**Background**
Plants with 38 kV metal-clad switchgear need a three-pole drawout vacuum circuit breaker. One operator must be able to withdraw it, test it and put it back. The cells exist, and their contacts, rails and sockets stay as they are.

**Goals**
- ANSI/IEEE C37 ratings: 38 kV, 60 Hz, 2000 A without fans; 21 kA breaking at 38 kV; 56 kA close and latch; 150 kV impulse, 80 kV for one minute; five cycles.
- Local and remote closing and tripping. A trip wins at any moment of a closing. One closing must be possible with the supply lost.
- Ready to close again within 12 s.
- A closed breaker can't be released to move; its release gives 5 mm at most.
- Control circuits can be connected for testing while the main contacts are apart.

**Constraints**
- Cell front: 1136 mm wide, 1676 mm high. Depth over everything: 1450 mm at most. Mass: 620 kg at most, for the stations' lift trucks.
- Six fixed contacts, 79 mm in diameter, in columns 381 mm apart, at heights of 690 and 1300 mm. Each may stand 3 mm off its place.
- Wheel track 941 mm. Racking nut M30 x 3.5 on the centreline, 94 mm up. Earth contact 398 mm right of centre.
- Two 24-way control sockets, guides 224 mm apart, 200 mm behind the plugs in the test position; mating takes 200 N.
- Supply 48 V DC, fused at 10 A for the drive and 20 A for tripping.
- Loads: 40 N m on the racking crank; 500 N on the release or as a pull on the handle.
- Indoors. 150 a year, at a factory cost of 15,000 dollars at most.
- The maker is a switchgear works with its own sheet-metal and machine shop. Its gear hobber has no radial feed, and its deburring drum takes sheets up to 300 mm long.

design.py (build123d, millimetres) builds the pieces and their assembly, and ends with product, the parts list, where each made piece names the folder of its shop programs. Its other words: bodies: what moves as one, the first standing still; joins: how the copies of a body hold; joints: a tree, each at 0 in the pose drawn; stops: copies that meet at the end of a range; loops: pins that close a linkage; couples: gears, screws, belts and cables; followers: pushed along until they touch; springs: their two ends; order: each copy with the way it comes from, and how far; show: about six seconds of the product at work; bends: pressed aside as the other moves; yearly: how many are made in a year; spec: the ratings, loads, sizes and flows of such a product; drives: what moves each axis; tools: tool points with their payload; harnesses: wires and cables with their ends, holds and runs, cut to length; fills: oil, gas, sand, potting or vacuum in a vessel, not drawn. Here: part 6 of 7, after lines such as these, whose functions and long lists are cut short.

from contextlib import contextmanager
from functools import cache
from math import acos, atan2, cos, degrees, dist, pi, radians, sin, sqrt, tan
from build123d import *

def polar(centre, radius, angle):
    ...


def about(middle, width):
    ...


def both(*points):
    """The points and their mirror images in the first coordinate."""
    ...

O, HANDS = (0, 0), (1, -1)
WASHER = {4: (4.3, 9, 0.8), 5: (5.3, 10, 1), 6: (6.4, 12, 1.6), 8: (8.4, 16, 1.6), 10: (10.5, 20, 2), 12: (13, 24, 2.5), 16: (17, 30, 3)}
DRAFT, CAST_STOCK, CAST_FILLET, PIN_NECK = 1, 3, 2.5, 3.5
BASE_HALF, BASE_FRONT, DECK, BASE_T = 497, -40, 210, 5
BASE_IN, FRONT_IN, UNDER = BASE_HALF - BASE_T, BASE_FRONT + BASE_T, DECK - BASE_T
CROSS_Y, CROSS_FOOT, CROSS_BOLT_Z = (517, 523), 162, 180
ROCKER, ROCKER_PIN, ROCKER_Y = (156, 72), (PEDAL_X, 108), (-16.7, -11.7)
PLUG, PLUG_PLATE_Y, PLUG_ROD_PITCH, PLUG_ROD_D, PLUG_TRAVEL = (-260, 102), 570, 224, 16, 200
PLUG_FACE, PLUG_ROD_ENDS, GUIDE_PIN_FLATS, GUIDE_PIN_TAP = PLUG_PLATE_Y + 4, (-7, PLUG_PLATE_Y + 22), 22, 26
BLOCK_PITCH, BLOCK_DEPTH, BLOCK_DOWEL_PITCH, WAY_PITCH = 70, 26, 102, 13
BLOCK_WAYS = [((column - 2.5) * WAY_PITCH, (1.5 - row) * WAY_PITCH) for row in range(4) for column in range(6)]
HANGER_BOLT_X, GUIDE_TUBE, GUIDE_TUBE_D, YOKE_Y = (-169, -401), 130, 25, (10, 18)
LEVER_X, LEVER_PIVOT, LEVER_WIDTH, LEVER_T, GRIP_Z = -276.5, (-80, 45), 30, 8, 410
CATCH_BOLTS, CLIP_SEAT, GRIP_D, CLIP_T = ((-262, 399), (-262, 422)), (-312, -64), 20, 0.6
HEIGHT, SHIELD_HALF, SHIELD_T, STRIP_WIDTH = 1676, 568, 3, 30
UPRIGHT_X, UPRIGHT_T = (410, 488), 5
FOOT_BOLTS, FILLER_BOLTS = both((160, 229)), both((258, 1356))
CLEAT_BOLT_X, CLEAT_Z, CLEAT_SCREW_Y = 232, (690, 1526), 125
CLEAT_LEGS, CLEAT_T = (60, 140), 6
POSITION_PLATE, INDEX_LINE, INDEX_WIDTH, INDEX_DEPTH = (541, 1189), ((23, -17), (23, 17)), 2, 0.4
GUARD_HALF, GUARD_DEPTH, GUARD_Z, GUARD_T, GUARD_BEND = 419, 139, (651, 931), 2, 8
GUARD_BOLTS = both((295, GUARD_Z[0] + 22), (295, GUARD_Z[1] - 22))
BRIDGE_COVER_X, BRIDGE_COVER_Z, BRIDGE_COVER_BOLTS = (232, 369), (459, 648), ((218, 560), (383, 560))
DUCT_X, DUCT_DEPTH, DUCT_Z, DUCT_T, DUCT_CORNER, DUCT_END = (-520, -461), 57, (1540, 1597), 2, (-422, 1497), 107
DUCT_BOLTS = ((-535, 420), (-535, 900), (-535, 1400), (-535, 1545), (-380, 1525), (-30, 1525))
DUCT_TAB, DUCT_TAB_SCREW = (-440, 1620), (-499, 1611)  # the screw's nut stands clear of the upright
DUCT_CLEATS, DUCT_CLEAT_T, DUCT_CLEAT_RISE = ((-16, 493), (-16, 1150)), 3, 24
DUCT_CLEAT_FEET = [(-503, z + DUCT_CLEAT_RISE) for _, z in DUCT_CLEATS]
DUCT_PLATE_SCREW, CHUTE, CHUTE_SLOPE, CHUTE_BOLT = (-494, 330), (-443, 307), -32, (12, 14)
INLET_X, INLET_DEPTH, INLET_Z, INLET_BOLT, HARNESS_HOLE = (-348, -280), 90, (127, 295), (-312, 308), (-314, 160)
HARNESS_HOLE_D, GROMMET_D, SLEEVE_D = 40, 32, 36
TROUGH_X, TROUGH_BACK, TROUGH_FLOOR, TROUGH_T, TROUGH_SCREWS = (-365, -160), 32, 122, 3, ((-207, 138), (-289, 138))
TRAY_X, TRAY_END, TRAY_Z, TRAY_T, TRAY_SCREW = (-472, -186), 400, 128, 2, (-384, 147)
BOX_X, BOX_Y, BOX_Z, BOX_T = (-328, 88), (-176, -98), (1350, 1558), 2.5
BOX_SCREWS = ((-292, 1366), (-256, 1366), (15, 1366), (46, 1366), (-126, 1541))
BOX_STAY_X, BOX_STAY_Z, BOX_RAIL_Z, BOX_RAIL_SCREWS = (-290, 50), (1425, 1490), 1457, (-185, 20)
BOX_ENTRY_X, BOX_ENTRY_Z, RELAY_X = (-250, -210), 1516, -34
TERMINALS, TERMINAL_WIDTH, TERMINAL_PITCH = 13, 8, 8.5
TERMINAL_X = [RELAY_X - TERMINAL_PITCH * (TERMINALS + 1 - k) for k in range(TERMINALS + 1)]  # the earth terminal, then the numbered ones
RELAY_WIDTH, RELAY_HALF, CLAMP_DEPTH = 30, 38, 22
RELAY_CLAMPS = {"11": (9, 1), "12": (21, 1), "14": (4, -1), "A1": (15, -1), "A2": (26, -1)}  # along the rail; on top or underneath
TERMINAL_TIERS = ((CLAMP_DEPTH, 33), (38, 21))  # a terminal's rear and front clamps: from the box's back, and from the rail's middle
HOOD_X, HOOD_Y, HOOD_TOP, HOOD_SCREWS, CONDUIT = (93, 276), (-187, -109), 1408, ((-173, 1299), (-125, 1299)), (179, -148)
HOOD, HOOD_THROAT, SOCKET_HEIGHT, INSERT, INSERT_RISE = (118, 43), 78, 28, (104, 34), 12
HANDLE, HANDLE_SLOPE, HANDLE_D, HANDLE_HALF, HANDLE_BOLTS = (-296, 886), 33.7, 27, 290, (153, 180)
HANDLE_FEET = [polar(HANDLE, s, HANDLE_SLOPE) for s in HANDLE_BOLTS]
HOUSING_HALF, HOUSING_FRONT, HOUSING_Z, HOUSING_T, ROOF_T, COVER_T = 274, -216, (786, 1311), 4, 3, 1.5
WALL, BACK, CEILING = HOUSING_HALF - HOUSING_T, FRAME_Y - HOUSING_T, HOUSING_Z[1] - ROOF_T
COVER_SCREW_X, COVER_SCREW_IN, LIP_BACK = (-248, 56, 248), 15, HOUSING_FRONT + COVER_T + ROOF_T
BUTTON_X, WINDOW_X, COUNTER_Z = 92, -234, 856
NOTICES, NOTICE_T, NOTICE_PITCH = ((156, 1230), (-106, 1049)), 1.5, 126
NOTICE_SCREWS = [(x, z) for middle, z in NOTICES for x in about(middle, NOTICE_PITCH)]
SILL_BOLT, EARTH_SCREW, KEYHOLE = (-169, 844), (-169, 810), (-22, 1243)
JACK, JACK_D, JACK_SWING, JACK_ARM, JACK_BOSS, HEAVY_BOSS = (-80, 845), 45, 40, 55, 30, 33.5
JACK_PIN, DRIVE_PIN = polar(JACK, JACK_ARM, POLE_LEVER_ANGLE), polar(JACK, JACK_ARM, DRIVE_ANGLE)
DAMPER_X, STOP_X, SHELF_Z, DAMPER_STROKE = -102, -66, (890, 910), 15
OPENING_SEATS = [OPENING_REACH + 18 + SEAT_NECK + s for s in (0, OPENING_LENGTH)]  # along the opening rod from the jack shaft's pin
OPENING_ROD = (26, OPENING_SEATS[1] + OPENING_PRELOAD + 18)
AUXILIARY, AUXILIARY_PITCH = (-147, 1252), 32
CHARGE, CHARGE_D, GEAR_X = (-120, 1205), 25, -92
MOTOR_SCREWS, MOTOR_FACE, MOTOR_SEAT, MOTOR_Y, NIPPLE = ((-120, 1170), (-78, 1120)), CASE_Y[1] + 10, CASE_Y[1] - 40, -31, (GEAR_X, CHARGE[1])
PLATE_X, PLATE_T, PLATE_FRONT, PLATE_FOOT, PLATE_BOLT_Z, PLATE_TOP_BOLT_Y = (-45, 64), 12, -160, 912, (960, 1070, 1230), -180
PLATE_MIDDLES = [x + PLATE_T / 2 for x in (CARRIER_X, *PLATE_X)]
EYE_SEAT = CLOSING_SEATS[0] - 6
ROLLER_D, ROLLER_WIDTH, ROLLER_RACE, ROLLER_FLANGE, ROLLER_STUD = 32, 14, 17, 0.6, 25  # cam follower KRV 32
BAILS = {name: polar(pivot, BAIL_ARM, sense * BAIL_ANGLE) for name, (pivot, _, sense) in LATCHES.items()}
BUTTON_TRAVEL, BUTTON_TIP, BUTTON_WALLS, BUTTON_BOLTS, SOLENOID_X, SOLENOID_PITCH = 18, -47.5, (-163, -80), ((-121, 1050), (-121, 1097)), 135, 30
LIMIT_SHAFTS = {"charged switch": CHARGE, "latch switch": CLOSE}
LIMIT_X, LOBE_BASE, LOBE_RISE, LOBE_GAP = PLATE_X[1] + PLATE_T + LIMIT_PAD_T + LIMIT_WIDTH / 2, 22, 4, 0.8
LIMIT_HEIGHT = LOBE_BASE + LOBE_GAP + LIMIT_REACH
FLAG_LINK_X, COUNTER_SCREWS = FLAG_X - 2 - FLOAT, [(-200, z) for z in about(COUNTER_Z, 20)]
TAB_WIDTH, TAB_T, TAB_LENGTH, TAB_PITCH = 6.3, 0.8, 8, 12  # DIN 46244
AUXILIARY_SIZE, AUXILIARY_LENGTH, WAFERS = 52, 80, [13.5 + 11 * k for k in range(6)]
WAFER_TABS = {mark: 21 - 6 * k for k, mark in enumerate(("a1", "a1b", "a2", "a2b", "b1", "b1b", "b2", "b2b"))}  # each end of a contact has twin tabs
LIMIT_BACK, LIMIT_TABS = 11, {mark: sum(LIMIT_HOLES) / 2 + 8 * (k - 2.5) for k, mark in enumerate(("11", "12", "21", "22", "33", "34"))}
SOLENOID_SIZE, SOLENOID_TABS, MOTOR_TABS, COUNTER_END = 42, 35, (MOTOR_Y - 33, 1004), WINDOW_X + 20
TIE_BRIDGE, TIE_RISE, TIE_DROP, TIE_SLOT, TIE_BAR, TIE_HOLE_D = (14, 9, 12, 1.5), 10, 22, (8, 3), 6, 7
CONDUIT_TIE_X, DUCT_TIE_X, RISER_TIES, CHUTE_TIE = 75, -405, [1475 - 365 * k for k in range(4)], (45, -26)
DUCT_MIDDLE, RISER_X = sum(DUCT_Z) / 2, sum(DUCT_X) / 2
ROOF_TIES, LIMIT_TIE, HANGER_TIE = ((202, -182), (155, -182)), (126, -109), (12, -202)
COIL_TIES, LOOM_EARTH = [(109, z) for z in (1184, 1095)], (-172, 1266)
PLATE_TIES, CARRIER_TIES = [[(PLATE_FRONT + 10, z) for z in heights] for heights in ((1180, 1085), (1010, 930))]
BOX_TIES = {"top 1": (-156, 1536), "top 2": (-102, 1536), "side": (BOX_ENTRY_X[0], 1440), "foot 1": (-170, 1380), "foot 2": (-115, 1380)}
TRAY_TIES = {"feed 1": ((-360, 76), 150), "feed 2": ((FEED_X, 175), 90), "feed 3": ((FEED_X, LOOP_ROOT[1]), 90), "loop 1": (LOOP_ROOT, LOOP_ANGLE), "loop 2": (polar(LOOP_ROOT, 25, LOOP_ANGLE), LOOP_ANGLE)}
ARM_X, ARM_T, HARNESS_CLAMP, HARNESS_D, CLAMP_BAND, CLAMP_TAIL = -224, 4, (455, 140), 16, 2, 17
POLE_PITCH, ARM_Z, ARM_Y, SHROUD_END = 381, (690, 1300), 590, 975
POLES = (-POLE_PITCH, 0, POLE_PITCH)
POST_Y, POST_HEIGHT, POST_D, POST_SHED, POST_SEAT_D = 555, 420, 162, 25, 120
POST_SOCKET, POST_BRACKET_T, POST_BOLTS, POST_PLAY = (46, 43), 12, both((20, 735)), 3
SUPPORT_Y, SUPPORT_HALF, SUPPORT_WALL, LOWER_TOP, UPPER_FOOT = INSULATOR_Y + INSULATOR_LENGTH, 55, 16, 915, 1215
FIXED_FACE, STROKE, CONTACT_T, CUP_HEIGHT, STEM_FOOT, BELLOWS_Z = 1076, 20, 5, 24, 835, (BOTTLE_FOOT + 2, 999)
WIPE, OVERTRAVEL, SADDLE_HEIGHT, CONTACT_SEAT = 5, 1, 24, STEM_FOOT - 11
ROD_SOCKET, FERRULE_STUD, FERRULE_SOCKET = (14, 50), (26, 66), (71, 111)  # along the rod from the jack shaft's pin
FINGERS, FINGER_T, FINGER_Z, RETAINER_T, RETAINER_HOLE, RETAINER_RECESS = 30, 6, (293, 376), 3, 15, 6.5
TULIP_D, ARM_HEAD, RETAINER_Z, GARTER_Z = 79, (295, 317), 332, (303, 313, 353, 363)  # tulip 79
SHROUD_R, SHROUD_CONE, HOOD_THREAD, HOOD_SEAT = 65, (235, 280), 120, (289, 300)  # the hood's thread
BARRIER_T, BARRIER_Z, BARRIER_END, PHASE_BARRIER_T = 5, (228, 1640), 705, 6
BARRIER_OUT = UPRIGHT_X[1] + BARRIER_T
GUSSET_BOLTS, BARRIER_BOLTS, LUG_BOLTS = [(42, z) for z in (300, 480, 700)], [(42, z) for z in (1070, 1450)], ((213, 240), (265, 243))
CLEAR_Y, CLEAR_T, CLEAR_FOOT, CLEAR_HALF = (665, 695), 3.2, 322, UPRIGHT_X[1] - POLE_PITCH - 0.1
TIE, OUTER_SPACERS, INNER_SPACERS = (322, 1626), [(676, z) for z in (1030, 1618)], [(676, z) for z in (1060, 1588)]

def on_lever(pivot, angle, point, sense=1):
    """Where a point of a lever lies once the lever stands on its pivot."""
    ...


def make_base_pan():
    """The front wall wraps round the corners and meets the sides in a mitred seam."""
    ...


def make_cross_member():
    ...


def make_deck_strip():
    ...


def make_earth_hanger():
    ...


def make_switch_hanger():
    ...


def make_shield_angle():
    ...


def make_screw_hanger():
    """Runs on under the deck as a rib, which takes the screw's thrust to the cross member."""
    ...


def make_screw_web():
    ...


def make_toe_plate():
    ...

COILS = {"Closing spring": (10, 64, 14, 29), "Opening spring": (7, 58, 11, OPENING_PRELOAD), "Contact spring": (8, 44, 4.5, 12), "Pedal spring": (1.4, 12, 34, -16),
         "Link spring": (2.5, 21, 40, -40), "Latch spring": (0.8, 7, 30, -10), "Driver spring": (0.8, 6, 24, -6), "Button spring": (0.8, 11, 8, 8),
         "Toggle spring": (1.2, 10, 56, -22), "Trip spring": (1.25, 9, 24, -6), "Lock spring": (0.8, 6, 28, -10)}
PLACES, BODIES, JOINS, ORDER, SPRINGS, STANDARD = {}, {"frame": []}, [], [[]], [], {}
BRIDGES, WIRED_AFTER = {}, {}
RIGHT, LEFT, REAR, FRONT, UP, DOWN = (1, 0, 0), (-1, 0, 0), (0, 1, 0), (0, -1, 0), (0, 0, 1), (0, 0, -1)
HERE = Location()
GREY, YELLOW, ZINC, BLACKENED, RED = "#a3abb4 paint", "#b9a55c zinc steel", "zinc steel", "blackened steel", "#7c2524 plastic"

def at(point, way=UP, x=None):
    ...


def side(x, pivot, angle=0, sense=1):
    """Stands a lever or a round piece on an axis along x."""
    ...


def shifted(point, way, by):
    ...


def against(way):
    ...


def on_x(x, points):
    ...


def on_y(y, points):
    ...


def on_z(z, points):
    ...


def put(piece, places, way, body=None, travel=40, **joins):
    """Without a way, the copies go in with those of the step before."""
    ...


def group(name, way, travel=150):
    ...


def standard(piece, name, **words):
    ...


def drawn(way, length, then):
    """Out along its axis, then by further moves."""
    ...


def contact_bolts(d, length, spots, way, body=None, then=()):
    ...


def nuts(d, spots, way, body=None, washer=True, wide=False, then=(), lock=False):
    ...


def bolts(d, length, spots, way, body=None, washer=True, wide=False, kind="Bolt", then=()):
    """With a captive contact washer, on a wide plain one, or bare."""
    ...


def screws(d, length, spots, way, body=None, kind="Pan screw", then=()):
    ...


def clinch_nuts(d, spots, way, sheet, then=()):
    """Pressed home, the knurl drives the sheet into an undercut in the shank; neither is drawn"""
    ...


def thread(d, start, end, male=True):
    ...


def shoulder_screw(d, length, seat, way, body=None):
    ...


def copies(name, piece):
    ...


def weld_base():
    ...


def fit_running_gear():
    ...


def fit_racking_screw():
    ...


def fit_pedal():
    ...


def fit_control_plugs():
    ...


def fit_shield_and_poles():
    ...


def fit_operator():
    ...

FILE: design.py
def fit_guards_and_boxes():
    with group("shaft guard", FRONT):
        guard, bend = put("Shaft guard", HERE, UP), GUARD_BEND
        put("Guard corner", [at((hand * (GUARD_HALF - bend), bend - GUARD_DEPTH, z - up * bend), (0, 0, up), FRONT if hand == up else (hand, 0, 0))
                             for z, up in zip(GUARD_Z, (-1, 1)) for hand in HANDS], FRONT, weld=guard)
        for x, z in GUARD_BOLTS:
            with group(f"guard tab {x} {z}", REAR):
                seat = at((x, 0, GUARD_Z[0] + GUARD_T), UP, RIGHT) if z < HOUSING_Z[0] else at((x, 0, GUARD_Z[1] - GUARD_T), DOWN, LEFT)
                clinch_nuts(6, [(x, -3, z)], FRONT, put("Guard tab", seat, REAR, weld=guard))
    bolts(6, 12, on_y(SHIELD_T, GUARD_BOLTS), REAR)
    with group("sill", FRONT, 100):
        sill = put("Operator sill", HERE, FRONT)
        clinch_nuts(6, [(x, LIP_BACK, HOUSING_Z[0] + COVER_SCREW_IN) for x in COVER_SCREW_X], REAR, sill)
        clinch_nuts(6, [(WALL - ROOF_T, *EARTH_SCREW)], LEFT, sill, [(0, 60, 0)])
    for hand in HANDS:
        bolts(16, 30, [(hand * HOUSING_HALF, *SILL_BOLT)], (hand, 0, 0))
        nuts(16, [(hand * (WALL - ROOF_T), *SILL_BOLT)], (-hand, 0, 0), washer=False)
    bolts(6, 16, [(HOUSING_HALF, *EARTH_SCREW)], RIGHT, wide=True, kind="Pan screw")
    put("Operation counter", HERE, FRONT)
    WIRED_AFTER["counter"], _ = screws(4, 12, on_x(-HOUSING_HALF, COUNTER_SCREWS), LEFT)
    put("Bridge cover", HERE, FRONT, travel=150)
    nuts(8, on_y(-GUARD_T, BRIDGE_COVER_BOLTS), FRONT)
    put("Shield filler", HERE, UP)
    bolts(6, 12, on_y(-SHIELD_T, FILLER_BOLTS), FRONT, wide=True)
    put("Harness grommet", at((HARNESS_HOLE[0], FRONT_IN, HARNESS_HOLE[1]), FRONT), FRONT, travel=14)
    with group("harness trough", [(0, 12, 0), (0, 0, -220)]):
        trough = put("Harness trough", HERE, UP)
        clinch_nuts(6, on_y(CROSS_Y[0] - BASE_T - TRAY_T, [TRAY_SCREW]), FRONT, put("Harness tray", HERE, REAR, weld=trough))
        clinch_nuts(6, on_y(FRONT_IN + TROUGH_T, TROUGH_SCREWS), REAR, trough, [(0, 0, 90)])
        put("Trough grommet", at(*on_y(TROUGH_BACK - TROUGH_T, [HARNESS_HOLE]), REAR), REAR, travel=14)
    bolts(6, 16, on_y(BASE_FRONT, TROUGH_SCREWS), FRONT, kind="Pan screw")
    for y, z in DUCT_CLEATS:
        with group(f"duct cleat {z}", FRONT):
            clinch_nuts(6, [(DUCT_X[1] - DUCT_T - DUCT_CLEAT_T, y, z)], LEFT, put("Duct cleat", Pos(0, 0, z), FRONT))
    bolts(6, 12, on_y(-DUCT_CLEAT_T, DUCT_CLEAT_FEET), FRONT, kind="Pan screw")
    with group("lever catch", FRONT):
        clinch_nuts(4, [(CLIP_SEAT[0], CLIP_SEAT[1] + 3, GRIP_Z)], REAR, put("Lever catch", HERE, FRONT))
    bolts(6, 12, on_y(-3, CATCH_BOLTS), FRONT, wide=True)
    put("Lever clip", Pos(CLIP_SEAT[0], LEVER_PIVOT[0], GRIP_Z), FRONT)
    screws(4, 8, [(CLIP_SEAT[0], CLIP_SEAT[1] - CLIP_T, GRIP_Z)], FRONT)

    roof, stays, back = HOUSING_Z[1], [(x, z) for x in BOX_STAY_X for z in BOX_STAY_Z], BOX_Y[1] - BOX_T
    for x in BOX_STAY_X:
        with group(f"box stay {x}", FRONT):
            stay = put("Box stay", Pos(x), FRONT)
            for y, way in ((-3, FRONT), (BOX_Y[1] + 3, REAR)):
                clinch_nuts(6, [(x, y, z) for z in BOX_STAY_Z], way, stay, [(-30, 0, 0)])
    bolts(6, 12, on_y(SHIELD_T, stays), REAR)
    with group("terminal box", FRONT):
        box = put("Terminal box", HERE, FRONT)
        for x, z in BOX_SCREWS:
            clinch_nuts(6, [(x, BOX_Y[0] + BOX_T, z)], REAR, box, [(0, 0, BOX_RAIL_Z - z), (0, -40, 0)])
        clinch_nuts(5, [(x, BOX_Y[1], BOX_RAIL_Z) for x in BOX_RAIL_SCREWS], REAR, box)
    bolts(6, 12, on_y(back, stays), FRONT)
    put("Grommet", [at((x, BOX_Y[1], BOX_ENTRY_Z), FRONT) for x in BOX_ENTRY_X], FRONT, travel=12)
    with group("terminal strip", FRONT):
        rail = put("Terminal rail", Pos(0, back, BOX_RAIL_Z), FRONT)
        put("Terminal block", [Pos(x, back, BOX_RAIL_Z) for x in TERMINAL_X[1:]], LEFT, travel=190, clamp=rail)
        put("Earth terminal", Pos(TERMINAL_X[0], back, BOX_RAIL_Z), LEFT, travel=70, clamp=rail)  # its foot is screwed to the rail, and ends the row
        put("Anti-pump relay", Pos(RELAY_X, back, BOX_RAIL_Z), RIGHT, travel=90, clamp=rail)
        put("End clamp", Pos(RELAY_X + RELAY_WIDTH + 0.5, back, BOX_RAIL_Z), RIGHT, travel=50, clamp=rail)
    WIRED_AFTER["strip"], _ = bolts(5, 10, [(x, back - 1, BOX_RAIL_Z) for x in BOX_RAIL_SCREWS], FRONT, kind="Pan screw")
    with group("operator plug", UP):  # made up with its cable on the bench
        put("Operator plug", Pos(*CONDUIT, roof), UP, clamp="Operator socket-1")
        hood = put("Plug cover", HERE, UP)
        put("Conduit clamp", Pos(*CONDUIT, HOOD_TOP), UP)
    bolts(5, 10, on_x(HOOD_X[1], HOOD_SCREWS), RIGHT, kind="Pan screw")
    put("Small notice plate", at((180, HOOD_Y[0], 1376), FRONT, RIGHT), FRONT, glue=hood)

    with group("operator cover", FRONT):
        cover = put("Operator cover", HERE, FRONT)
        clinch_nuts(3, on_y(HOUSING_FRONT + COVER_T, NOTICE_SCREWS), REAR, cover)
    bolts(6, 12, [(x, HOUSING_FRONT, z) for x in COVER_SCREW_X for z in (HOUSING_Z[0] + COVER_SCREW_IN, roof - COVER_SCREW_IN)], FRONT, kind="Slotted screw")
    put("Notice plate", [at(p, FRONT, RIGHT) for p in on_y(HOUSING_FRONT, NOTICES)], FRONT)
    screws(3, 6, on_y(HOUSING_FRONT - NOTICE_T, NOTICE_SCREWS), FRONT)
    put("Position plate", at(*on_y(0, [POSITION_PLATE]), FRONT, RIGHT), FRONT, glue="Shield-1")
    put("Rating plate", at((-103, HOUSING_FRONT, 1234), FRONT, RIGHT), FRONT, glue=cover)
    with group("handle", FRONT):
        bar = put("Handle tube", side(0, HANDLE), UP)
        for hand in HANDS:
            put("Handle arm", side(hand * HOUSING_HALF, HANDLE, HANDLE_SLOPE, hand), (hand, 0, 0), press=bar)
    for hand in HANDS:
        bolts(8, 16, on_x(hand * (HOUSING_HALF + 6), HANDLE_FEET), (hand, 0, 0), washer=False)


def cover_wiring():
    """The ducts are open toward the shield, and go on over the laid harnesses."""
    with group("side duct", FRONT):
        clinch_nuts(5, on_y(DUCT_T - DUCT_DEPTH, [DUCT_PLATE_SCREW]), REAR, put("Side duct", HERE, FRONT))
    for duct in ("Duct corner", "Top duct", "Harness inlet"):
        put(duct, HERE, FRONT)
    put("Duct chute", Pos(CHUTE[0], 0, CHUTE[1]) * Rot(0, -CHUTE_SLOPE, 0), FRONT)
    bolts(6, 12, on_y(-DUCT_T, DUCT_BOLTS[:3]), FRONT, kind="Pan screw", then=[(0, -300, 0)])
    bolts(6, 12, on_y(-DUCT_T, DUCT_BOLTS[5:]), FRONT, then=[(0, -60, 0), (0, 0, 160)])  # behind the terminal box, where a ratchet reaches it from above
    bolts(6, 12, on_y(-DUCT_T, [*DUCT_BOLTS[3:5], DUCT_TAB_SCREW, INLET_BOLT, on_lever(CHUTE, CHUTE_SLOPE, CHUTE_BOLT)]), FRONT, kind="Pan screw")
    bolts(6, 12, on_x(DUCT_X[1], DUCT_CLEATS), RIGHT, kind="Pan screw")
    put("Duct plate", HERE, FRONT)
    bolts(5, 10, on_y(-DUCT_DEPTH - DUCT_T, [DUCT_PLATE_SCREW]), FRONT, kind="Pan screw")
    put("Edge trim", Pos(DUCT_END, DUCT_T / 2 - DUCT_DEPTH, sum(DUCT_Z) / 2), RIGHT, glue="Top duct-1")
    put("Edge trim", [at((DUCT_END, -DUCT_DEPTH / 2, z + hand * DUCT_T / 2), REAR, RIGHT) for z, hand in zip(DUCT_Z, HANDS)], RIGHT, glue="Top duct-1")
    put("Terminal box cover", HERE, FRONT)
    bolts(6, 12, on_y(BOX_Y[0] - BOX_T, BOX_SCREWS), FRONT, wide=True)


def fit_posts():
    for x, name in zip(POLES, "ABC"):
        with group(f"post {name}", [(0, 0, 4), (0, 200, 0)]):
            post = put("Porcelain post", Pos(x, POST_Y, DECK), UP)
            for z, way in ((DECK, UP), (DECK + POST_HEIGHT, DOWN)):
                seat = at((x, POST_Y, z), way)
                put("Post cement", seat, {"in_place": "poured"}, glue=(post, put("Post insert", seat, against(way), travel=45)))
            put("Post bracket", Pos(x), UP)
            bolts(16, 40, [(x, POST_Y, DECK + POST_HEIGHT + POST_BRACKET_T)], UP)
        bolts(16, 35, [(x, POST_Y, UNDER)], DOWN, then=[(-40, 0, 0)])
        bolts(10, 25, [(x + u, ARM_Y + POST_BRACKET_T, z) for u, z in POST_BOLTS], REAR)


def fit_barriers():
    nylon = lambda x, spots, way, then=(): screws(6, 20, on_x(x, spots), way, kind="Nylon screw", then=then)
    past_rim, wall = [(0, -40, 0)], CLEAR_T + (OUTER_SPACERS[0][0] + 6 - CLEAR_Y[0]) * tan(radians(DRAFT))
    near, far = about(POLE_PITCH / 2, PHASE_BARRIER_T)
    for hand in HANDS:
        out, inward = (hand, 0, 0), (-hand, 0, 0)
        put("Phase barrier", Pos(hand * POLE_PITCH / 2), REAR)
        nylon(hand * near, [(CLEAT_SCREW_Y, z) for z in CLEAT_Z], inward)
        put(standard("Nylon nut M6", "ISO4032 M6"), [at((hand * (far + CLEAT_T), CLEAT_SCREW_Y, z), out) for z in CLEAT_Z], out, travel=14)
        put("Barrier tie", at((hand * far, *TIE), out), UP)
        put("Cover spacer", [at(p, out) for p in on_x(hand * far, OUTER_SPACERS)], REAR)
        nylon(hand * near, [TIE, *OUTER_SPACERS], inward)
        put("Cover spacer", [at(p, inward) for p in on_x(hand * near, INNER_SPACERS)], REAR)
        nylon(hand * far, INNER_SPACERS, out)
        put("Outer clear cover", Pos(hand * POLE_PITCH), REAR)
        nylon(hand * (POLE_PITCH - CLEAR_HALF + wall), OUTER_SPACERS, out, past_rim)
        put("Outer barrier", Pos(hand * (BARRIER_OUT - BARRIER_T / 2)), out)
        put("Side gusset", Pos(hand * (BARRIER_OUT + BASE_HALF) / 2), out)
        bolts(8, 30, on_x(hand * BASE_HALF, GUSSET_BOLTS), out)
        nuts(8, on_x(hand * (UPRIGHT_X[1] - UPRIGHT_T), GUSSET_BOLTS), inward, then=[(0, 60, 0)])
        bolts(8, 20, [(hand * BASE_HALF, *LUG_BOLTS[0]), *on_x(hand * BARRIER_OUT, [LUG_BOLTS[1], *BARRIER_BOLTS])], out, wide=True)
        nylon(hand * BARRIER_OUT, [TIE, *OUTER_SPACERS], out)
        for piece, norm, lift in (("Nylon washer M6", "NYLON M6", 0), ("Nylon nut M6", "ISO4032 M6", WASHER[6][2])):
            put(standard(piece, norm), [at(p, inward) for p in on_x(hand * (POLE_PITCH + CLEAR_HALF - wall - lift), OUTER_SPACERS)], drawn(inward, 14, past_rim))
    put("Middle clear cover", HERE, REAR)
    for hand in HANDS:
        nylon(hand * (CLEAR_HALF - wall), INNER_SPACERS, (-hand, 0, 0), past_rim)


def fit_primary_arms():
    for x, name in zip(POLES, "ABC"):
        for z in ARM_Z:
            seat = at((x, ARM_Y, z), REAR, UP)
            with group(f"arm {name} {z}", REAR):
                arm = put("Primary arm", seat, UP)
                put("Finger retainer", seat * Pos(0, 0, RETAINER_Z), REAR)
                shoulder_screw(12, 10, (x, ARM_Y + RETAINER_Z - RETAINER_RECESS, z), REAR)
                turns = [360 * k / FINGERS for k in range(FINGERS)]
                fingers = [put("Contact finger", seat * Rot(0, 0, turn), (sin(radians(turn)), 0, cos(radians(turn)))) for turn in turns]
                put("Garter spring", [seat * Pos(0, 0, s) for s in GARTER_Z], REAR, travel=90, clamp=fingers)  # stretched coil springs that press the fingers inward
                put("Arm shroud", seat, FRONT, travel=320, glue=arm)
                put("Tulip hood", seat, REAR, travel=110)
            contact_bolts(16, 55, [(x, ARM_Y - SUPPORT_WALL, z)], FRONT, then=[(-95 if x > 0 else 95, 0, 0)] if z < LOWER_TOP else ())


weld_base()
fit_running_gear()
fit_shield_and_poles()
fit_pedal()
fit_racking_screw()
fit_operator()
fit_guards_and_boxes()
fit_posts()
fit_primary_arms()
fit_barriers()
fit_control_plugs()
cover_wiring()


def made(material, finish, *names, **words):
    return {name: {"folder": name.lower().replace(" ", "_"), "material": material, "finish": finish, **words} for name in names}


def bought(what, finish, material, grams, *names, **words):
    return {name: {"bought": what, "finish": finish, "material": material, "grams": grams, **words} for name in names}


def on_axis(d, start, end, male=True):
    return thread(d, (0, 0, start), (0, 0, end), male)


def tapped(d, spots, way, depth):
    return [thread(d, p, shifted(p, way, depth), False) for p in spots]


MOTOR = "DC gear motor 48 V 8 A, 150 rpm, 6 N m, tang shaft 12 with overrunning clutch"
CLOSE_COIL, TRIP_COIL = "push solenoid 48 V DC 2.1 A, stroke 18", "push solenoid 48 V DC 20 A, stroke 18, with varistor"
SWITCH, DAMPER = "rotary auxiliary switch 6 NO + 6 NC, 250 V DC 25 A", "hydraulic shock absorber M20 x 1.5, stroke 15, 59 J"
LIMIT, TRACK_ROLLER = "snap-action limit switch with roller plunger, 1 NO + 2 NC, 125 V DC 10 A", "needle bearing cam follower KRV 32"
FREEWHEEL = "sprag freewheel with ball bearing CSK 25 P, 25 x 52 x 15, 85 N m"
CONNECTOR = "modular industrial connector 24 B, 500 V, 16 crimp contacts of 40 A for 1.5 to 6 mm2, and earth"
SOLENOID_THREADS = tapped(4, on_z(0, both((SOLENOID_PITCH / 2, 0))), DOWN, 10)
PIECES = {
    **made("mild steel S235", GREY, "Base pan", "Cross member", "Deck strip", "Rear gusset", "Castor bracket", "Shield wing", "Guide bar", "Wheel box", "Switch hanger", "Shield angle",
           "Deck lug", "Right upright", "Left upright", "Lifting lug", "Screw hanger", "Screw web", "Screw block", "Toe plate", "Harness trough", "Harness tray", "Harness cradle"),
    **made("mild steel S235", GREY, "Shield", "Shield filler", "Window strip", "Duct cleat", "Side gusset", "Cross rail", "Pole plate", "Guard tab", "Box stay",
           "Operator roof", "Operator sill", "Handle arm", "Lug plate", "Spring post"),
    **made("structural steel S355", GREY, "Operator housing", "Housing beam"),
    **made("mild steel S235", YELLOW, "Damper shelf", threads=[thread(d, *[(x, DRIVE_PIN[0], z) for z in SHELF_Z], False) for d, x in ((20, DAMPER_X), (10, STOP_X))]),
    **made("steel DC01", GREY, "Shaft guard", "Bridge cover", "Side duct", "Duct corner", "Top duct", "Duct plate", "Duct chute", "Harness inlet", "Terminal box", "Terminal box cover",
           "Operator cover", "Tie bridge", "Tie hanger"),
    **made("steel DC01", YELLOW, "Plug cover", "Flag link"),
    **made("steel DC01", "#14703c paint", "Position flag"),
    **made("steel DC01", "white paint", "Charge flag"),
    **made("mild steel S235", YELLOW, "Rating key", "Pedal spacer", "Lower link", "Upper link", "Interlock bridge", "Interlock bar", "Rocker", "Screw shutter", "Position stop", "Plug hanger",
           "Guide tube", "Plug plate", "Plug yoke", "Yoke tongue", "Plug lever", "Lever grip", "Lever catch", "Lever guide", "Switch link", "Mechanism plate", "Button bracket",
           "Bail arm", "Flag stud", "Flag pin", "Lever stop", "Switch cam", "Gear carrier", "Trunnion plate", "Trunnion cheek", "Harness arm"),
    **made("mild steel S235", "#bdb594 zinc steel", "Handle tube"),
    **made("structural steel S355", "#bdb594 zinc steel", "Pedal"),
    **made("structural steel S355", YELLOW, "Jack shaft", "Pole cheek", "Jack lever", "Drive lever", "Latch lever", "Flag lever", "Blocking lever", "Crank sleeve", "Cam shaft", "Crank disc",
           "Crank pin", "Stop arm", "Follower hub", "Follower cheek", "Coupling bar", "Bar web", "Toggle link", "Toggle pin", "Toggle kicker", "Latch dog", "Angle lever", "Lever hub",
           "Driver pivot", "Bail rod", "Spring bracket", "Spring cheek", "Close lock"),
    **made("steel C45", YELLOW, "Shutter roller", "Axle", "Spring seat", "Opening seat", "Trunnion", "Opening trunnion", "Follower axle", "Spring saddle", "Wheel sleeve"),
    **made("steel C45", YELLOW, "Rod eye", threads=[on_axis(16, ROD_SOCKET[1], ROD_SOCKET[0] + 4, False)]),
    **made("steel C45", YELLOW, "Rod ferrule", threads=[on_axis(16, FERRULE_STUD[1] - 3, FERRULE_STUD[0])]),
    **made("steel C45", YELLOW, "Spring eye", threads=[on_axis(12, EYE_SEAT, 9, False)]),
    **made("steel C45", YELLOW, "Spring rod", threads=[on_axis(12, EYE_SEAT - 2, EYE_SEAT - 14.5)]),
    **made("steel C45", YELLOW, "Opening rod", threads=[on_axis(16, ROD_SOCKET[1] + 11, OPENING_ROD[0]), on_axis(16, OPENING_SEATS[1] - 4, OPENING_ROD[1])]),
    **made("steel C45", BLACKENED, "Crank socket"),
    **made("alloy steel 42CrMo4", BLACKENED, "Close shaft", "Trip shaft", "Latch eccentric"),
    **made("mild steel S235", GREY, "Roller boss", threads=[on_axis(12, 0, 12, False)]),
    **made("steel C45", YELLOW, "Roller stud", threads=[on_axis(12, -3, -17)]),
    **made("steel C45", "#8b8670 zinc steel", "Plug rod", threads=[on_axis(12, YOKE_Y[1] - 5, PLUG_ROD_ENDS[0]), on_axis(12, PLUG_PLATE_Y + 3, PLUG_ROD_ENDS[1])]),
    **made("free-cutting steel 11SMnPb30", YELLOW, "Guide pin", threads=[on_axis(12, 0, GUIDE_PIN_TAP - 3, False)]),
    **made("steel C45", "#7d6c42 zinc steel", "Racking screw", threads=[on_axis(30, 130, 660)]),
    **made("free-cutting steel 11SMnPb30", ZINC, "Screw collar", "Bar stud", "Bar spacer", "Button rod", "Post insert", "Short spacer"),
    **made("steel DC01", ZINC, "Freewheel spacer"),
    **made("free-cutting steel 11SMnPb30", YELLOW, "Switch pin", threads=[on_axis(10, 3, 28)]),
    **made("free-cutting steel 11SMnPb30", ZINC, "Rocker stud", threads=[on_axis(8, -2, -15), on_axis(8, ROCKER_Y[1] - FRONT_IN + 2, ROCKER_Y[1] - FRONT_IN + 14)]),
    **made("free-cutting steel 11SMnPb30", ZINC, "Spring stud", threads=[on_axis(8, UNDER + 3, DECK + 28)]),
    **made("case-hardening steel 16MnCr5", BLACKENED, "Closing cam", "Cam roller", "Latch pawl", "Driver pawl", "Charging flange", "Worm"),
    **made("bronze CuAl10", "bronze", "Worm wheel", "Slide block", "Rod bush", "Brake collar"),
    **made("cast iron", "black paint", "Wheel"),
    **made("aluminium 6061-T6", "aluminium", "Gear case", "Gear lid", "Motor spacer", "Bearing flange", "Centring plate", "Post bracket"),
    **made("aluminium A356", "aluminium", "Lower support"),
    **made("aluminium A356", "silver", "Upper support"),
    **made("copper ETP", "#7a5a3e copper", "Earth bar", "Earth spacer"),
    **made("copper ETP", "silver", "Terminal clamp", "Terminal bar", "Primary arm", "Contact finger"),
    **made("copper OFHC", "copper", "Contact cup", "Fixed contact cup", "Vapour shield"),
    **made("copper OFHC", "silver", "Fixed stem"),
    **made("copper OFHC", "silver", "Moving stem", threads=[on_axis(16, STEM_FOOT, STEM_FOOT + 34, False)]),
    **made("steel C45", YELLOW, "Drive stud", threads=[on_axis(16, CONTACT_SEAT - 10, STEM_FOOT + 30)]),
    **made("copper-chromium contact", "copper", "Contact"),
    **made("stainless steel 304L", "stainless steel", "End cap", "End shield", "Bellows shield", "Stem insert"),
    **made("nickel alloy Kovar", "nickel", "Seal ring"),
    **made("stainless steel 316L", "stainless steel", "Bellows"),
    **made("stainless steel 304", "stainless steel", "Earth hanger", "Finger retainer", "Pressure plate"),
    **made("brass C360", "brass", "Insulator insert", "Plug dowel"),
    **made("ceramic Al2O3", "white ceramic", "Ceramic"),
    **made("porcelain", "#43190f glaze", "Porcelain post"),
    **made("cast epoxy", "#6e2018 plastic", "Pole insulator"),
    **made("cement", "grey plastic", "Post cement"),
    **made("cast epoxy", "#e4e2df plastic", "Arm shroud", threads=[on_axis(HOOD_THREAD, HOOD_SEAT[0] + 3, HOOD_SEAT[1])]),
    **made("cast epoxy", "#e4e2df plastic", "Tulip hood", threads=[on_axis(HOOD_THREAD, *HOOD_SEAT, False)]),
    **made("GPO-3 laminate", RED, "Outer barrier", "Phase barrier"),
    **made("G10 laminate", "#a5a25e plastic", "Pole strut", "Push rod"),
    **made("pultruded GRP", RED, "Barrier cleat"),
    **made("G10 laminate", RED, "Barrier tie", "Cover spacer"),
    **made("PC", "clear", "Outer clear cover", "Middle clear cover"),

    **made("PTFE", "white plastic", "Stem guide"),
    **made("acetal (POM)", "black plastic", "Close button", folder="button"),
    **made("acetal (POM)", "#4a1518 plastic", "Trip button", folder="button"),
    **made("phenolic laminate", "#a8243a plastic", "Notice plate", "Small notice plate"),
    **made("phenolic laminate", "white plastic", "Position plate"),
    **made("phenolic laminate", "#6b4423 plastic", "Switch pad"),
    **made("aluminium 5052-H32", "aluminium", "Rating plate"),
    **made("spring steel", BLACKENED, *COILS),
    **bought(MOTOR, "black paint", "steel", 2300, "Gear motor case", threads=tapped(6, on_y(MOTOR_FACE, MOTOR_SCREWS), REAR, 14)),
    **bought(MOTOR, "steel", "steel", 70, "Gear motor shaft"),
    **bought(CLOSE_COIL, "black paint", "steel", 520, "Close solenoid case", threads=SOLENOID_THREADS),
    **bought(CLOSE_COIL, "steel", "steel", 90, "Close solenoid plunger"),
    **bought(TRIP_COIL, "black paint", "steel", 520, "Trip solenoid case", threads=SOLENOID_THREADS),
    **bought(TRIP_COIL, "steel", "steel", 90, "Trip solenoid plunger"),
    **bought(SWITCH, "#d8d4c8 plastic", "PA6", 420, "Auxiliary switch case", threads=tapped(5, on_z(AUXILIARY_LENGTH, both((AUXILIARY_PITCH / 2, 0))), DOWN, 12)),
    **bought(SWITCH, ZINC, "steel", 100, "Auxiliary switch crank", threads=tapped(6, [(JACK_ARM, 0, -8.5)], UP, 6)),
    **bought(DAMPER, BLACKENED, "steel", 180, "Damper body", threads=[on_axis(20, 7, 95)]),
    **bought(DAMPER, "chrome", "steel", 20, "Damper plunger"),
    **bought(LIMIT, "stainless steel", "steel", 9, "Limit switch plunger"),
    **bought(LIMIT, "black plastic", "bakelite", 50, "Limit switch case"),
    **bought("impulse counter 48 V DC 1 W, five digits", "black plastic", "ABS", 60, "Operation counter", threads=tapped(4, on_x(-WALL, COUNTER_SCREWS), RIGHT, 10)),
    **bought("relay 48 V DC 10 A on a DIN rail clip-on socket", "#d8d4c8 plastic", "PA6", 110, "Anti-pump relay"),
    **bought("DIN rail clip-on four-conductor terminal block 6 mm2, 600 V 40 A", "grey plastic", "PA6", 22, "Terminal block"),
    **bought("DIN rail clip-on four-conductor earth terminal block 6 mm2, with screw foot", "#7aa832 plastic", "PA6", 30, "Earth terminal"),
    **bought("DIN rail clip-on end clamp", "black plastic", "PA6", 9, "End clamp"),
    **bought("DIN rail 35 x 7.5, 235 long", ZINC, "steel", 80, "Terminal rail"),
    **bought(f"bulkhead housing with locking clip and pin insert, {CONNECTOR}", "grey paint", "aluminium", 310, "Operator socket"),
    **bought(f"hood with socket insert, {CONNECTOR}", "grey paint", "aluminium", 340, "Operator plug",
             threads=[{**on_axis(20, HOOD_TOP - 2 - HOUSING_Z[1], HOOD_THROAT, False), "d": 48}]),
    **bought("saddle cable clamp M48 x 1.5", ZINC, "zinc", 190, "Conduit clamp", threads=[{**on_axis(20, 0, -12), "d": 48}]),
    **bought("24-way secondary disconnect block 600 V 30 A", "black plastic", "PBT-GF30", 260, "Plug block"),
    **bought("crimp contact pin 4, 30 A, for 2.5 to 4 mm2", "brass", "brass", 6, "Plug pin"),
    **bought("press-welded laminated connector, copper leaves of 0.1, 70 x 12, with silvered ends", "copper", "copper", 2050, "Flexible connector"),
    **bought("garter spring 110 x 4, stainless", "stainless steel", "stainless spring steel 301", 16, "Garter spring", flexible=True),
    **bought("flanged sintered bronze bush 25 x 32 x 25", "bronze", "sintered bronze", 65, "Screw bush"),
    **bought("sintered bronze bush 40 x 44 x 12", "bronze", "sintered bronze", 22, "Wheel bush"),
    **bought("wrapped POM-lined bush 25 x 28 x 20, greased, fitted bore 25.05 or more", "bronze", "bronze", 19, "Sleeve bush"),
    **bought("wrapped PTFE-lined bush 12 x 14 x 15", "bronze", "bronze", 5, "Toggle bush"),
    **bought(FREEWHEEL, "steel", "steel", 45, "Freewheel inner ring"),
    **bought(FREEWHEEL, "steel", "steel", 95, "Freewheel outer ring"),
    **bought("stack of six disc springs DIN 2093 A 16, nested in threes", BLACKENED, "spring steel", 6, "Brake springs"),
    **bought("polyurethane tube 28 x 18 x 97, 90 Shore A", "#b8742c rubber", "rubber PU", 42, "Follower buffer"),
    **bought("parallel key DIN 6885 B 8 x 5 x 14", "steel", "steel", 4, "Freewheel key"),
    **bought("wrapped PTFE-lined bush 16 x 18 x 20", "bronze", "bronze", 8, "Eye bush"),
    **bought("drawn cup needle bearing HK 2012, 20 x 26 x 12", "steel", "steel", 14, "Needle bearing"),
    **bought(TRACK_ROLLER, "steel", "steel", 60, "Latch roller"),
    **bought(TRACK_ROLLER, BLACKENED, "steel", 42, "Latch roller stud", threads=[{**on_axis(12, 13 - ROLLER_FLANGE - ROLLER_STUD, -ROLLER_FLANGE - ROLLER_STUD), "pitch": 1.5}]),
    **bought("parallel key DIN 6885 12 x 8 x 40", "steel", "steel", 28, "Wheel key"),
    **bought("weld-in ball corner, radius 10 x 5", GREY, "mild steel S235", 4, "Ball corner"),
    **bought("weld-in ball corner, radius 8 x 2", GREY, "mild steel S235", 1.2, "Guard corner"),
    **bought("spring steel tool clip for 20", ZINC, "spring steel", 6, "Lever clip", flexible=True),
    **bought("rubber grommet for a hole of 32", "black rubber", "rubber", 5, "Grommet"),
    **bought("rubber grommet for a hole of 40 in sheet of 5", "black rubber", "rubber", 7, "Harness grommet"),
    **bought("rubber grommet for a hole of 40 in sheet of 3", "black rubber", "rubber", 6, "Trough grommet"),
    **bought("rubber-lined cable clamp DIN 3016, 16 x 12", ZINC, "steel", 9, "Harness clamp"),
    **bought("rubber edge trim for sheet of 2", "black rubber", "rubber", 4, "Edge trim"),
    **{name: {**entry, **({"finish": "white plastic", "material": "PA6"} if name.startswith("Nylon") else {})} for name, entry in STANDARD.items()},
}


# Wiring
# Primary: 38 kV, 2000 A from the cell's upper contacts, through fingers, arm, upper support, interrupter, flexible connector, terminal bar and lower arm.
# Earth: covers, ducts, operator and shield through the toothed washers of their screws to the frame; then earth hangers and earth bar to the cell's shoe.
#   The operator's plug and socket are earthed by a core of their own, from a bolt in the unpainted mechanism plate to the earth terminal.
# Control: 48 V DC from the station battery, fused in the cell (tripping 20 A, charging 10 A, the rest 6 A).
#   The truck harness brings it from the two plug blocks to the terminals, the operator cable to the operator's plug, and the operator loom to the loads.
#   An a contact of the auxiliary switch is shut while the breaker is closed, a b contact while it is open.
#   Charging, 8 A: terminal 1, charged switch, latch switch, motor, terminal 2. So the motor rests while the pedal is down.
#   Closing, 2.1 A: terminal 3, relay 11 to 12, b contact, the charged switch's make contact, close coil, terminal 4. So the coil is dead until the spring is charged.
#   Anti-pump: terminal 3, an a contact or the charged switch's second break contact, terminal 13, relay A1 to A2, terminal 4.
#     Through 11 to 14 the relay holds itself until the close command ends: one command fires the spring once at most.
#   Tripping, 20 A for the 50 ms until the breaker opens: terminal 5, two a contacts in series, trip coil with its varistor, terminal 6.
#   Counting, 1 W: terminal 7, a contact, counter, terminal 8.
#   The cell's lamps, up to 0.5 A: terminal 9, a contact, terminal 10 (red); terminal 11, b contact, terminal 12 (green).
HEAVY, MEDIUM, LIGHT = "4 mm2 600 V flex", "2.5 mm2 600 V flex", "1.5 mm2 600 V flex"
CIRCUITS = {"MOTOR": (MEDIUM, 8), "CLOSE": (LIGHT, 2.1), "TRIP": (HEAVY, 20), "PICKUP": (LIGHT, 0.03), "COUNT": (LIGHT, 0.02), "RED": (LIGHT, 0.5), "GREEN": (LIGHT, 0.5)}
TERMINAL_NETS = ("PE", "MOTOR+", "MOTOR-", "CLOSE+", "CLOSE-", "TRIP+", "TRIP-", "COUNT+", "COUNT-", "RED+", "RED1", "GREEN+", "GREEN1", "PICKUP")
PLUG_WAYS = {**{net: way for way, net in enumerate((*TERMINAL_NETS[1:], "CLOSE1"), 1)}, "PE": 17}  # as the terminals; 15 and 16 are spare, 17 is the frame's earth
WIRED_WAYS, STRIP_MIDDLE, LOOP_CENTRE, LOOP_RADIUS = (2, 8, 10, 13, 15, 21), 7, (-312, 190), 72
BOX_BACK, BRAID_END, LOOM_D, HALF_D, BRANCH_D, PAIR_D = BOX_Y[1] - BOX_T, BOX_Y[1] - 8, 15, 12, 9, 8


def wire(net, start, end, colour="black", least=LIGHT):
    if net == "PE":
        return [net, start, end, f"{HEAVY} green-yellow"]
    size, amps = CIRCUITS[net.rstrip("+-123")]
    return [net, start, end, f"{least if size == LIGHT else size} {colour}", amps]


def wire_end(on, by, out, row, pins, **words):
    """Each wire ends at a point of its own."""
    return {"on": on, "by": by, "at": [sum(p) / len(pins) for p in zip(*pins.values())], "out": out, "row": row, "pins": pins, **words}


def tab_pair(on, root, out, row, **words):
    tips = [shifted(shifted(root, out, TAB_LENGTH), row, u) for u in about(0, TAB_PITCH)]
    return wire_end(on, f"spade {TAB_WIDTH}", out, row, dict(zip("12", tips)), **words)


def connector_end(half, on, z, out):
    return {"on": on, "drawn": half, "by": "heavy-duty 17", "amps": 40, "at": (*CONDUIT, z), "out": out}


def terminal_end(numbers, way, tier=0):
    """Ferrules in the rear or front clamps of these terminals, on top or underneath."""
    (depth, reach), middle = TERMINAL_TIERS[tier], numbers[len(numbers) // 2]
    pins = {str(k or "PE"): shifted((TERMINAL_X[k] + TERMINAL_WIDTH / 2, BOX_BACK - depth, BOX_RAIL_Z), way, reach) for k in numbers}
    return wire_end(f"Terminal block-{middle}" if middle else "Earth terminal-1", "ferrule", way, RIGHT, pins)


def strip_pin(number):
    return f"left.{number}" if number < STRIP_MIDDLE else f"right.{number}"


def relay_end(mark):
    x, end = RELAY_CLAMPS[mark]
    return wire_end("Anti-pump relay-1", "ferrule", (0, 0, end), RIGHT, {mark: (RELAY_X + x, BOX_BACK - CLAMP_DEPTH, BOX_RAIL_Z + end * RELAY_HALF)})


def tie(on, face, way, along, d):
    """Round a bundle of that diameter, which lies on a face."""
    return {"tie": on, "at": shifted(face, way, d / 2), "along": along}


def box_tie(name, along, d=HARNESS_D):
    return tie("Terminal box-1", *on_y(BOX_BACK, [BOX_TIES[name]]), FRONT, along, d)


def breakout(point, along):
    return {"at": point, "along": along}


def laced(*via, **words):
    return {"via": via, "cover": "ties", **words}


def sleeved(*via, **words):
    return {"via": via, "cover": "braid", **words}


def formed(holds, *via):
    """From hold to hold, bent by hand in an even sweep through the points, so that it stays off the sheets' edges."""
    first, *points, last = via
    curve = Spline(holds[first]["at"], *points, holds[last]["at"], tangents=(holds[first]["along"], holds[last]["along"]))
    steps = round(curve.length / 15)
    return sleeved(first, *[tuple(curve @ (k / steps)) for k in range(1, steps)], last, dressed=True)


def operator_loom():
    """From the socket along the roof's front edge: right to the auxiliary switch, back to the limit switches and coils, left to the motor and the counter."""
    z, row, x, wall, edge = CEILING - TIE_RISE - LOOM_D / 2, ROOF_TIES[0][1], LIMIT_TIE[0], BUTTON_WALLS[1] - 3, PLATE_MIDDLES[1]
    tips, drop = AUXILIARY[0] - AUXILIARY_SIZE / 2 - TAB_LENGTH, LIMIT_TIE[1] + 27
    feeds = {"MOTOR+": "charged.11", "MOTOR-": "motor.2", "CLOSE+": "wafer2.a1", "CLOSE-": "close.2", "TRIP+": "wafer5.a1", "TRIP-": "trip.2", "COUNT+": "wafer3.a1", "COUNT-": "counter.2",
             "RED+": "wafer4.a1", "RED1": "wafer4.a2", "GREEN+": "wafer4.b1", "GREEN1": "wafer4.b2", "PICKUP": "wafer2.a2", "CLOSE1": "wafer3.b1", "PE": "earth.1"}
    links = [("MOTOR1", "charged.12", "latch.11"), ("MOTOR2", "latch.12", "motor.1"), ("TRIP1", "wafer5.a2", "wafer6.a1"), ("TRIP2", "wafer6.a2", "trip.1"),
             ("CLOSE2", "wafer3.b2", "charged.33"), ("CLOSE3", "charged.34", "close.1"), ("CLOSE+", "wafer2.a1b", "charged.21"), ("PICKUP", "wafer2.a2b", "charged.22"),
             ("COUNT1", "wafer3.a2", "counter.1")]
    wires = [*[wire(net, f"socket.{PLUG_WAYS[net]}", pin) for net, pin in feeds.items()], *[wire(*link) for link in links]]
    used = {pin for entry in wires for pin in entry[1:3]}
    ends = {"socket": connector_end("Operator socket-1", "Operator roof-1", CEILING, DOWN),
            "earth": {"on": "Mechanism plate-2", "by": "ring M5", "at": (PLATE_X[1] + PLATE_T, *LOOM_EARTH), "out": UP, "row": RIGHT},
            "motor": tab_pair("Gear motor case-1", (GEAR_X, *MOTOR_TABS), FRONT, RIGHT),
            "counter": tab_pair("Operation counter-1", (COUNTER_END, COUNTER_SCREWS[0][0], COUNTER_Z), RIGHT, UP, after=WIRED_AFTER["counter"])}
    holds = {"fork": breakout((CONDUIT[0], (CONDUIT[1] + row) / 2, z), FRONT), "limit fork": breakout((x, row + 26, z), REAR), "coil fork": breakout((x, drop, z - 40), DOWN),
             **{name: tie(*BRIDGES[name], d) for name, d in (("roof right", LOOM_D), ("roof left", LOOM_D), ("roof rear", HALF_D), ("hanger", BRANCH_D))},
             **{f"bracket {k}": tie("Button bracket-1", p, FRONT, DOWN, PAIR_D) for k, p in enumerate(on_y(wall, COIL_TIES), 1)},
             **{f"plate {k}": tie("Mechanism plate-1", (edge, PLATE_FRONT, level), FRONT, DOWN, BRANCH_D) for k, (_, level) in enumerate(PLATE_TIES, 1)},
             **{f"carrier {k}": tie("Gear carrier-1", (PLATE_MIDDLES[0], PLATE_FRONT, level), FRONT, DOWN, PAIR_D) for k, (_, level) in enumerate(CARRIER_TIES, 1)}}
    runs = [laced("socket", (*CONDUIT, z), "fork", (CONDUIT[0], row, z), "roof right", dressed=True),
            laced("fork", (CONDUIT[0], row, z), "roof left", (x, row, z), "limit fork", "roof rear", (x, drop, z), "coil fork", dressed=True),
            ["limit fork", 45, "charged"], ["roof rear", 72, "latch"], ["roof left", 90, "earth"], ["coil fork", 80, "close"],
            sleeved("coil fork", 70, "bracket 1", 89, "bracket 2", 75, "trip"),
            sleeved("roof left", (x, row, z), (LIMIT_X, *holds["hanger"]["at"][1:]), "hanger", dressed=True),
            formed(holds, "hanger", (edge + 3, HANGER_TIE[1] + 6, 1255), "plate 1"), sleeved("plate 1", 95, "plate 2", 150, (edge - 24, PLATE_FRONT - 6, 1040), "motor"),
            sleeved("plate 2", 135, "carrier 1", 80, "carrier 2", 120, "counter")]
    for name, (_, level) in BAILS.items():
        ends[name] = tab_pair(f"{name.capitalize()} solenoid case-1", (SOLENOID_X, wall - SOLENOID_TABS, level + SOLENOID_SIZE / 2), UP, RIGHT)
    for k, (name, (y, level)) in enumerate(zip(("charged", "latch"), LIMIT_SHAFTS.values()), 1):
        top = level + LIMIT_HEIGHT + LIMIT_BACK + TAB_LENGTH / 2
        pins = {mark: (LIMIT_X + TAB_WIDTH / 2, y + v, top) for mark, v in LIMIT_TABS.items() if f"{name}.{mark}" in used}
        ends[name] = wire_end(f"Limit switch case-{k}", f"flag {TAB_WIDTH}", RIGHT, UP, pins)
    for k, length in enumerate((56, 64, 68, 71, 81), 2):  # the first wafer, beside the crank, is spare
        name, u = f"wafer{k}", WALL - AUXILIARY_LENGTH + WAFERS[k - 1]
        pins = {mark: (u, tips, AUXILIARY[1] + v) for mark, v in WAFER_TABS.items() if f"{name}.{mark}" in used}
        ends[name] = wire_end("Auxiliary switch case-1", f"spade {TAB_WIDTH}", FRONT, RIGHT, pins)
        runs.append(["roof right", length, name])
    return {"name": "Operator loom", "after": WIRED_AFTER["operator"], "ends": ends, "holds": holds, "runs": runs, "wires": wires}


def relay_link(number, tier, mark, reach):
    """One wire from a terminal to the relay, dressed at that distance from the rail's middle."""
    relay = relay_end(mark)
    strip = terminal_end([number], relay["out"], tier)
    corners = [shifted((*end["at"][:2], BOX_RAIL_Z), relay["out"], reach) for end in (strip, relay)]
    return {"name": f"Relay link {mark}", "after": WIRED_AFTER["strip"], "ends": {"strip": strip, "relay": relay}, "runs": [{"via": ["strip", *corners, "relay"], "dressed": True}],
            "wires": [wire(TERMINAL_NETS[number], f"strip.{number}", f"relay.{mark}")]}


def operator_cable():
    """From the operator's plug through the top duct to the tops of the terminals; the closing core comes from the relay.
    Under the clamp and the first tie, rubber tape packs the bundle out to the wide sleeve."""
    ends = {"plug": connector_end("Operator plug-1", "Operator socket-1", HOUSING_Z[1] + HOOD_THROAT, UP), "relay": relay_end("12"),
            "left": terminal_end(range(1, STRIP_MIDDLE), UP), "right": terminal_end(range(STRIP_MIDDLE, TERMINALS + 1), UP), "earth": terminal_end([0], UP)}
    holds = {"clamp": {"by": "Conduit clamp-1", "at": (*CONDUIT, HOOD_TOP + 18), "along": UP}, "conduit": tie(*BRIDGES["conduit"], SLEEVE_D),
             "mouth": breakout((CONDUIT_TIE_X - 25, -TIE_RISE - SLEEVE_D / 2, DUCT_MIDDLE), LEFT), "entry": breakout((BOX_ENTRY_X[1], BRAID_END, BOX_ENTRY_Z), FRONT),
             "top 1": box_tie("top 1", RIGHT), "top 2": box_tie("top 2", RIGHT, HALF_D)}
    runs = [{"via": ["plug", 37, "clamp", 258, (178, -100, 1520), "conduit", 25, "mouth"], "cover": f"sleeve {SLEEVE_D - 1}"},
            formed(holds, "mouth", (-50, -25, DUCT_MIDDLE - 6), (BOX_ENTRY_X[1] + 35, -40, BOX_ENTRY_Z + 4), "entry"), laced("entry", 72, "top 1"),
            ["top 1", 55, "earth"], ["top 1", 68, "left"], ["top 1", 54, "top 2", 68, "right"], ["top 2", 116, "relay"]]
    pins = {**{net: strip_pin(k) for k, net in enumerate(TERMINAL_NETS)}, "PE": "earth.PE", "CLOSE1": "relay.12"}
    return {"name": "Operator cable", "after": "@operator plug", "ends": ends, "holds": holds, "runs": runs, "wires": [wire(net, f"plug.{way}", pins[net]) for net, way in PLUG_WAYS.items()]}


def truck_harness():
    """From the plug blocks through a loop that rolls on the tray, and up the ducts to the terminals' feet. It is threaded from the rear, ferrules first."""
    x, floor, (hole_x, hole_z), leg = BOX_ENTRY_X[0], TRAY_Z + TRAY_T, HARNESS_HOLE, ARM_X - CLAMP_BAND - HARNESS_D / 2
    z, spacing = floor + HARNESS_D / 2, RISER_TIES[0] - RISER_TIES[1]
    loop_bend = on_z(z, [polar(LOOP_CENTRE, LOOP_RADIUS, angle) for angle in range(180, 361, 45)])
    ends, wires = {"left": terminal_end(range(1, STRIP_MIDDLE), DOWN), "right": terminal_end(range(STRIP_MIDDLE, TERMINALS), DOWN)}, []
    for k, (name, level) in enumerate(zip(("lower", "upper"), about(PLUG[1], BLOCK_PITCH))):
        pins = {str(way + 1): (PLUG[0] - BLOCK_WAYS[way][0], PLUG_FACE, level + BLOCK_WAYS[way][1]) for way in WIRED_WAYS}
        ends[name] = wire_end("Plug plate-1", f"heavy-duty {len(BLOCK_WAYS)}", FRONT, LEFT, pins, drawn=f"Plug block-{k + 1}", amps=30)
        wires += [wire(TERMINAL_NETS[number], f"{name}.{pin}", strip_pin(number), "grey", MEDIUM) for number, pin in enumerate(pins, 1 + k * len(pins))]
    holds = {"clamp": {"by": "Harness clamp-1", "at": (leg, *HARNESS_CLAMP), "along": REAR},
             "foot 2": box_tie("foot 2", LEFT, HALF_D), "foot 1": box_tie("foot 1", LEFT), "side": box_tie("side", UP), "entry": breakout((x, BRAID_END, BOX_ENTRY_Z), REAR),
             **{name: tie(*seat, HARNESS_D) for name, seat in BRIDGES.items() if name.startswith(("duct", "riser", "chute"))},
             **{name: tie("Harness tray-1", (*centre, floor), UP, (*polar(O, 1, angle), 0), HARNESS_D) for name, (centre, angle) in TRAY_TIES.items()}}
    runs = [["right", 72, "foot 2", 55, "foot 1"], ["left", 74, "foot 1"],
            laced("foot 1", 113, "side", 90, "entry"), formed(holds, "entry", (x - 20, -45, BOX_ENTRY_Z + 8), (x - 95, -19, DUCT_MIDDLE - 7), "duct"), sleeved("duct", 145, "riser 1"),
            {**sleeved("riser 1", spacing, "riser 2", spacing, "riser 3", spacing, "riser 4"), "in": "Side duct-1"},
            sleeved("riser 4", 148, "chute"),
            formed(holds, "chute", (INLET_X[0], -32, DECK + 22), (hole_x, -75, DECK - 14), (hole_x + 2, BASE_FRONT, hole_z - 3), (hole_x - 2, TROUGH_BACK - TROUGH_T, hole_z - 4), "feed 1"),
            sleeved("feed 1", 146, "feed 2", 150, "feed 3", 150, "loop 1", 25, "loop 2", 600, *loop_bend, "clamp"),
            sleeved("clamp", 128, "upper"), sleeved("clamp", 150, "lower")]
    return {"name": "Truck harness", "after": WIRED_AFTER["carriage"], "ends": ends, "holds": holds, "runs": runs, "wires": wires}


HARNESSES = [operator_loom(), relay_link(3, 1, "11", 56), relay_link(13, 1, "14", 56), relay_link(13, 0, "A1", 62), relay_link(4, 1, "A2", 68), operator_cable(), truck_harness()]

if __name__ == "__main__":
    assembly = Compound(children=[
        *copies("Base pan", make_base_pan()),  # Base pan
        *copies("Cross member", make_cross_member()),  # Cross member
        *copies("Deck strip", make_deck_strip()),  # Deck strip
        *copies("Shield angle", make_shield_angle()),  # Shield angle
        *copies("Toe plate", make_toe_plate()),  # Toe plate
        *copies("Switch hanger", make_switch_hanger()),  # Switch hanger
        *copies("Earth hanger", make_earth_hanger()),  # Earth hanger
        *copies("Screw hanger", make_screw_hanger()),  # Screw hanger
        *copies("Screw web", make_screw_web()),  # Screw web
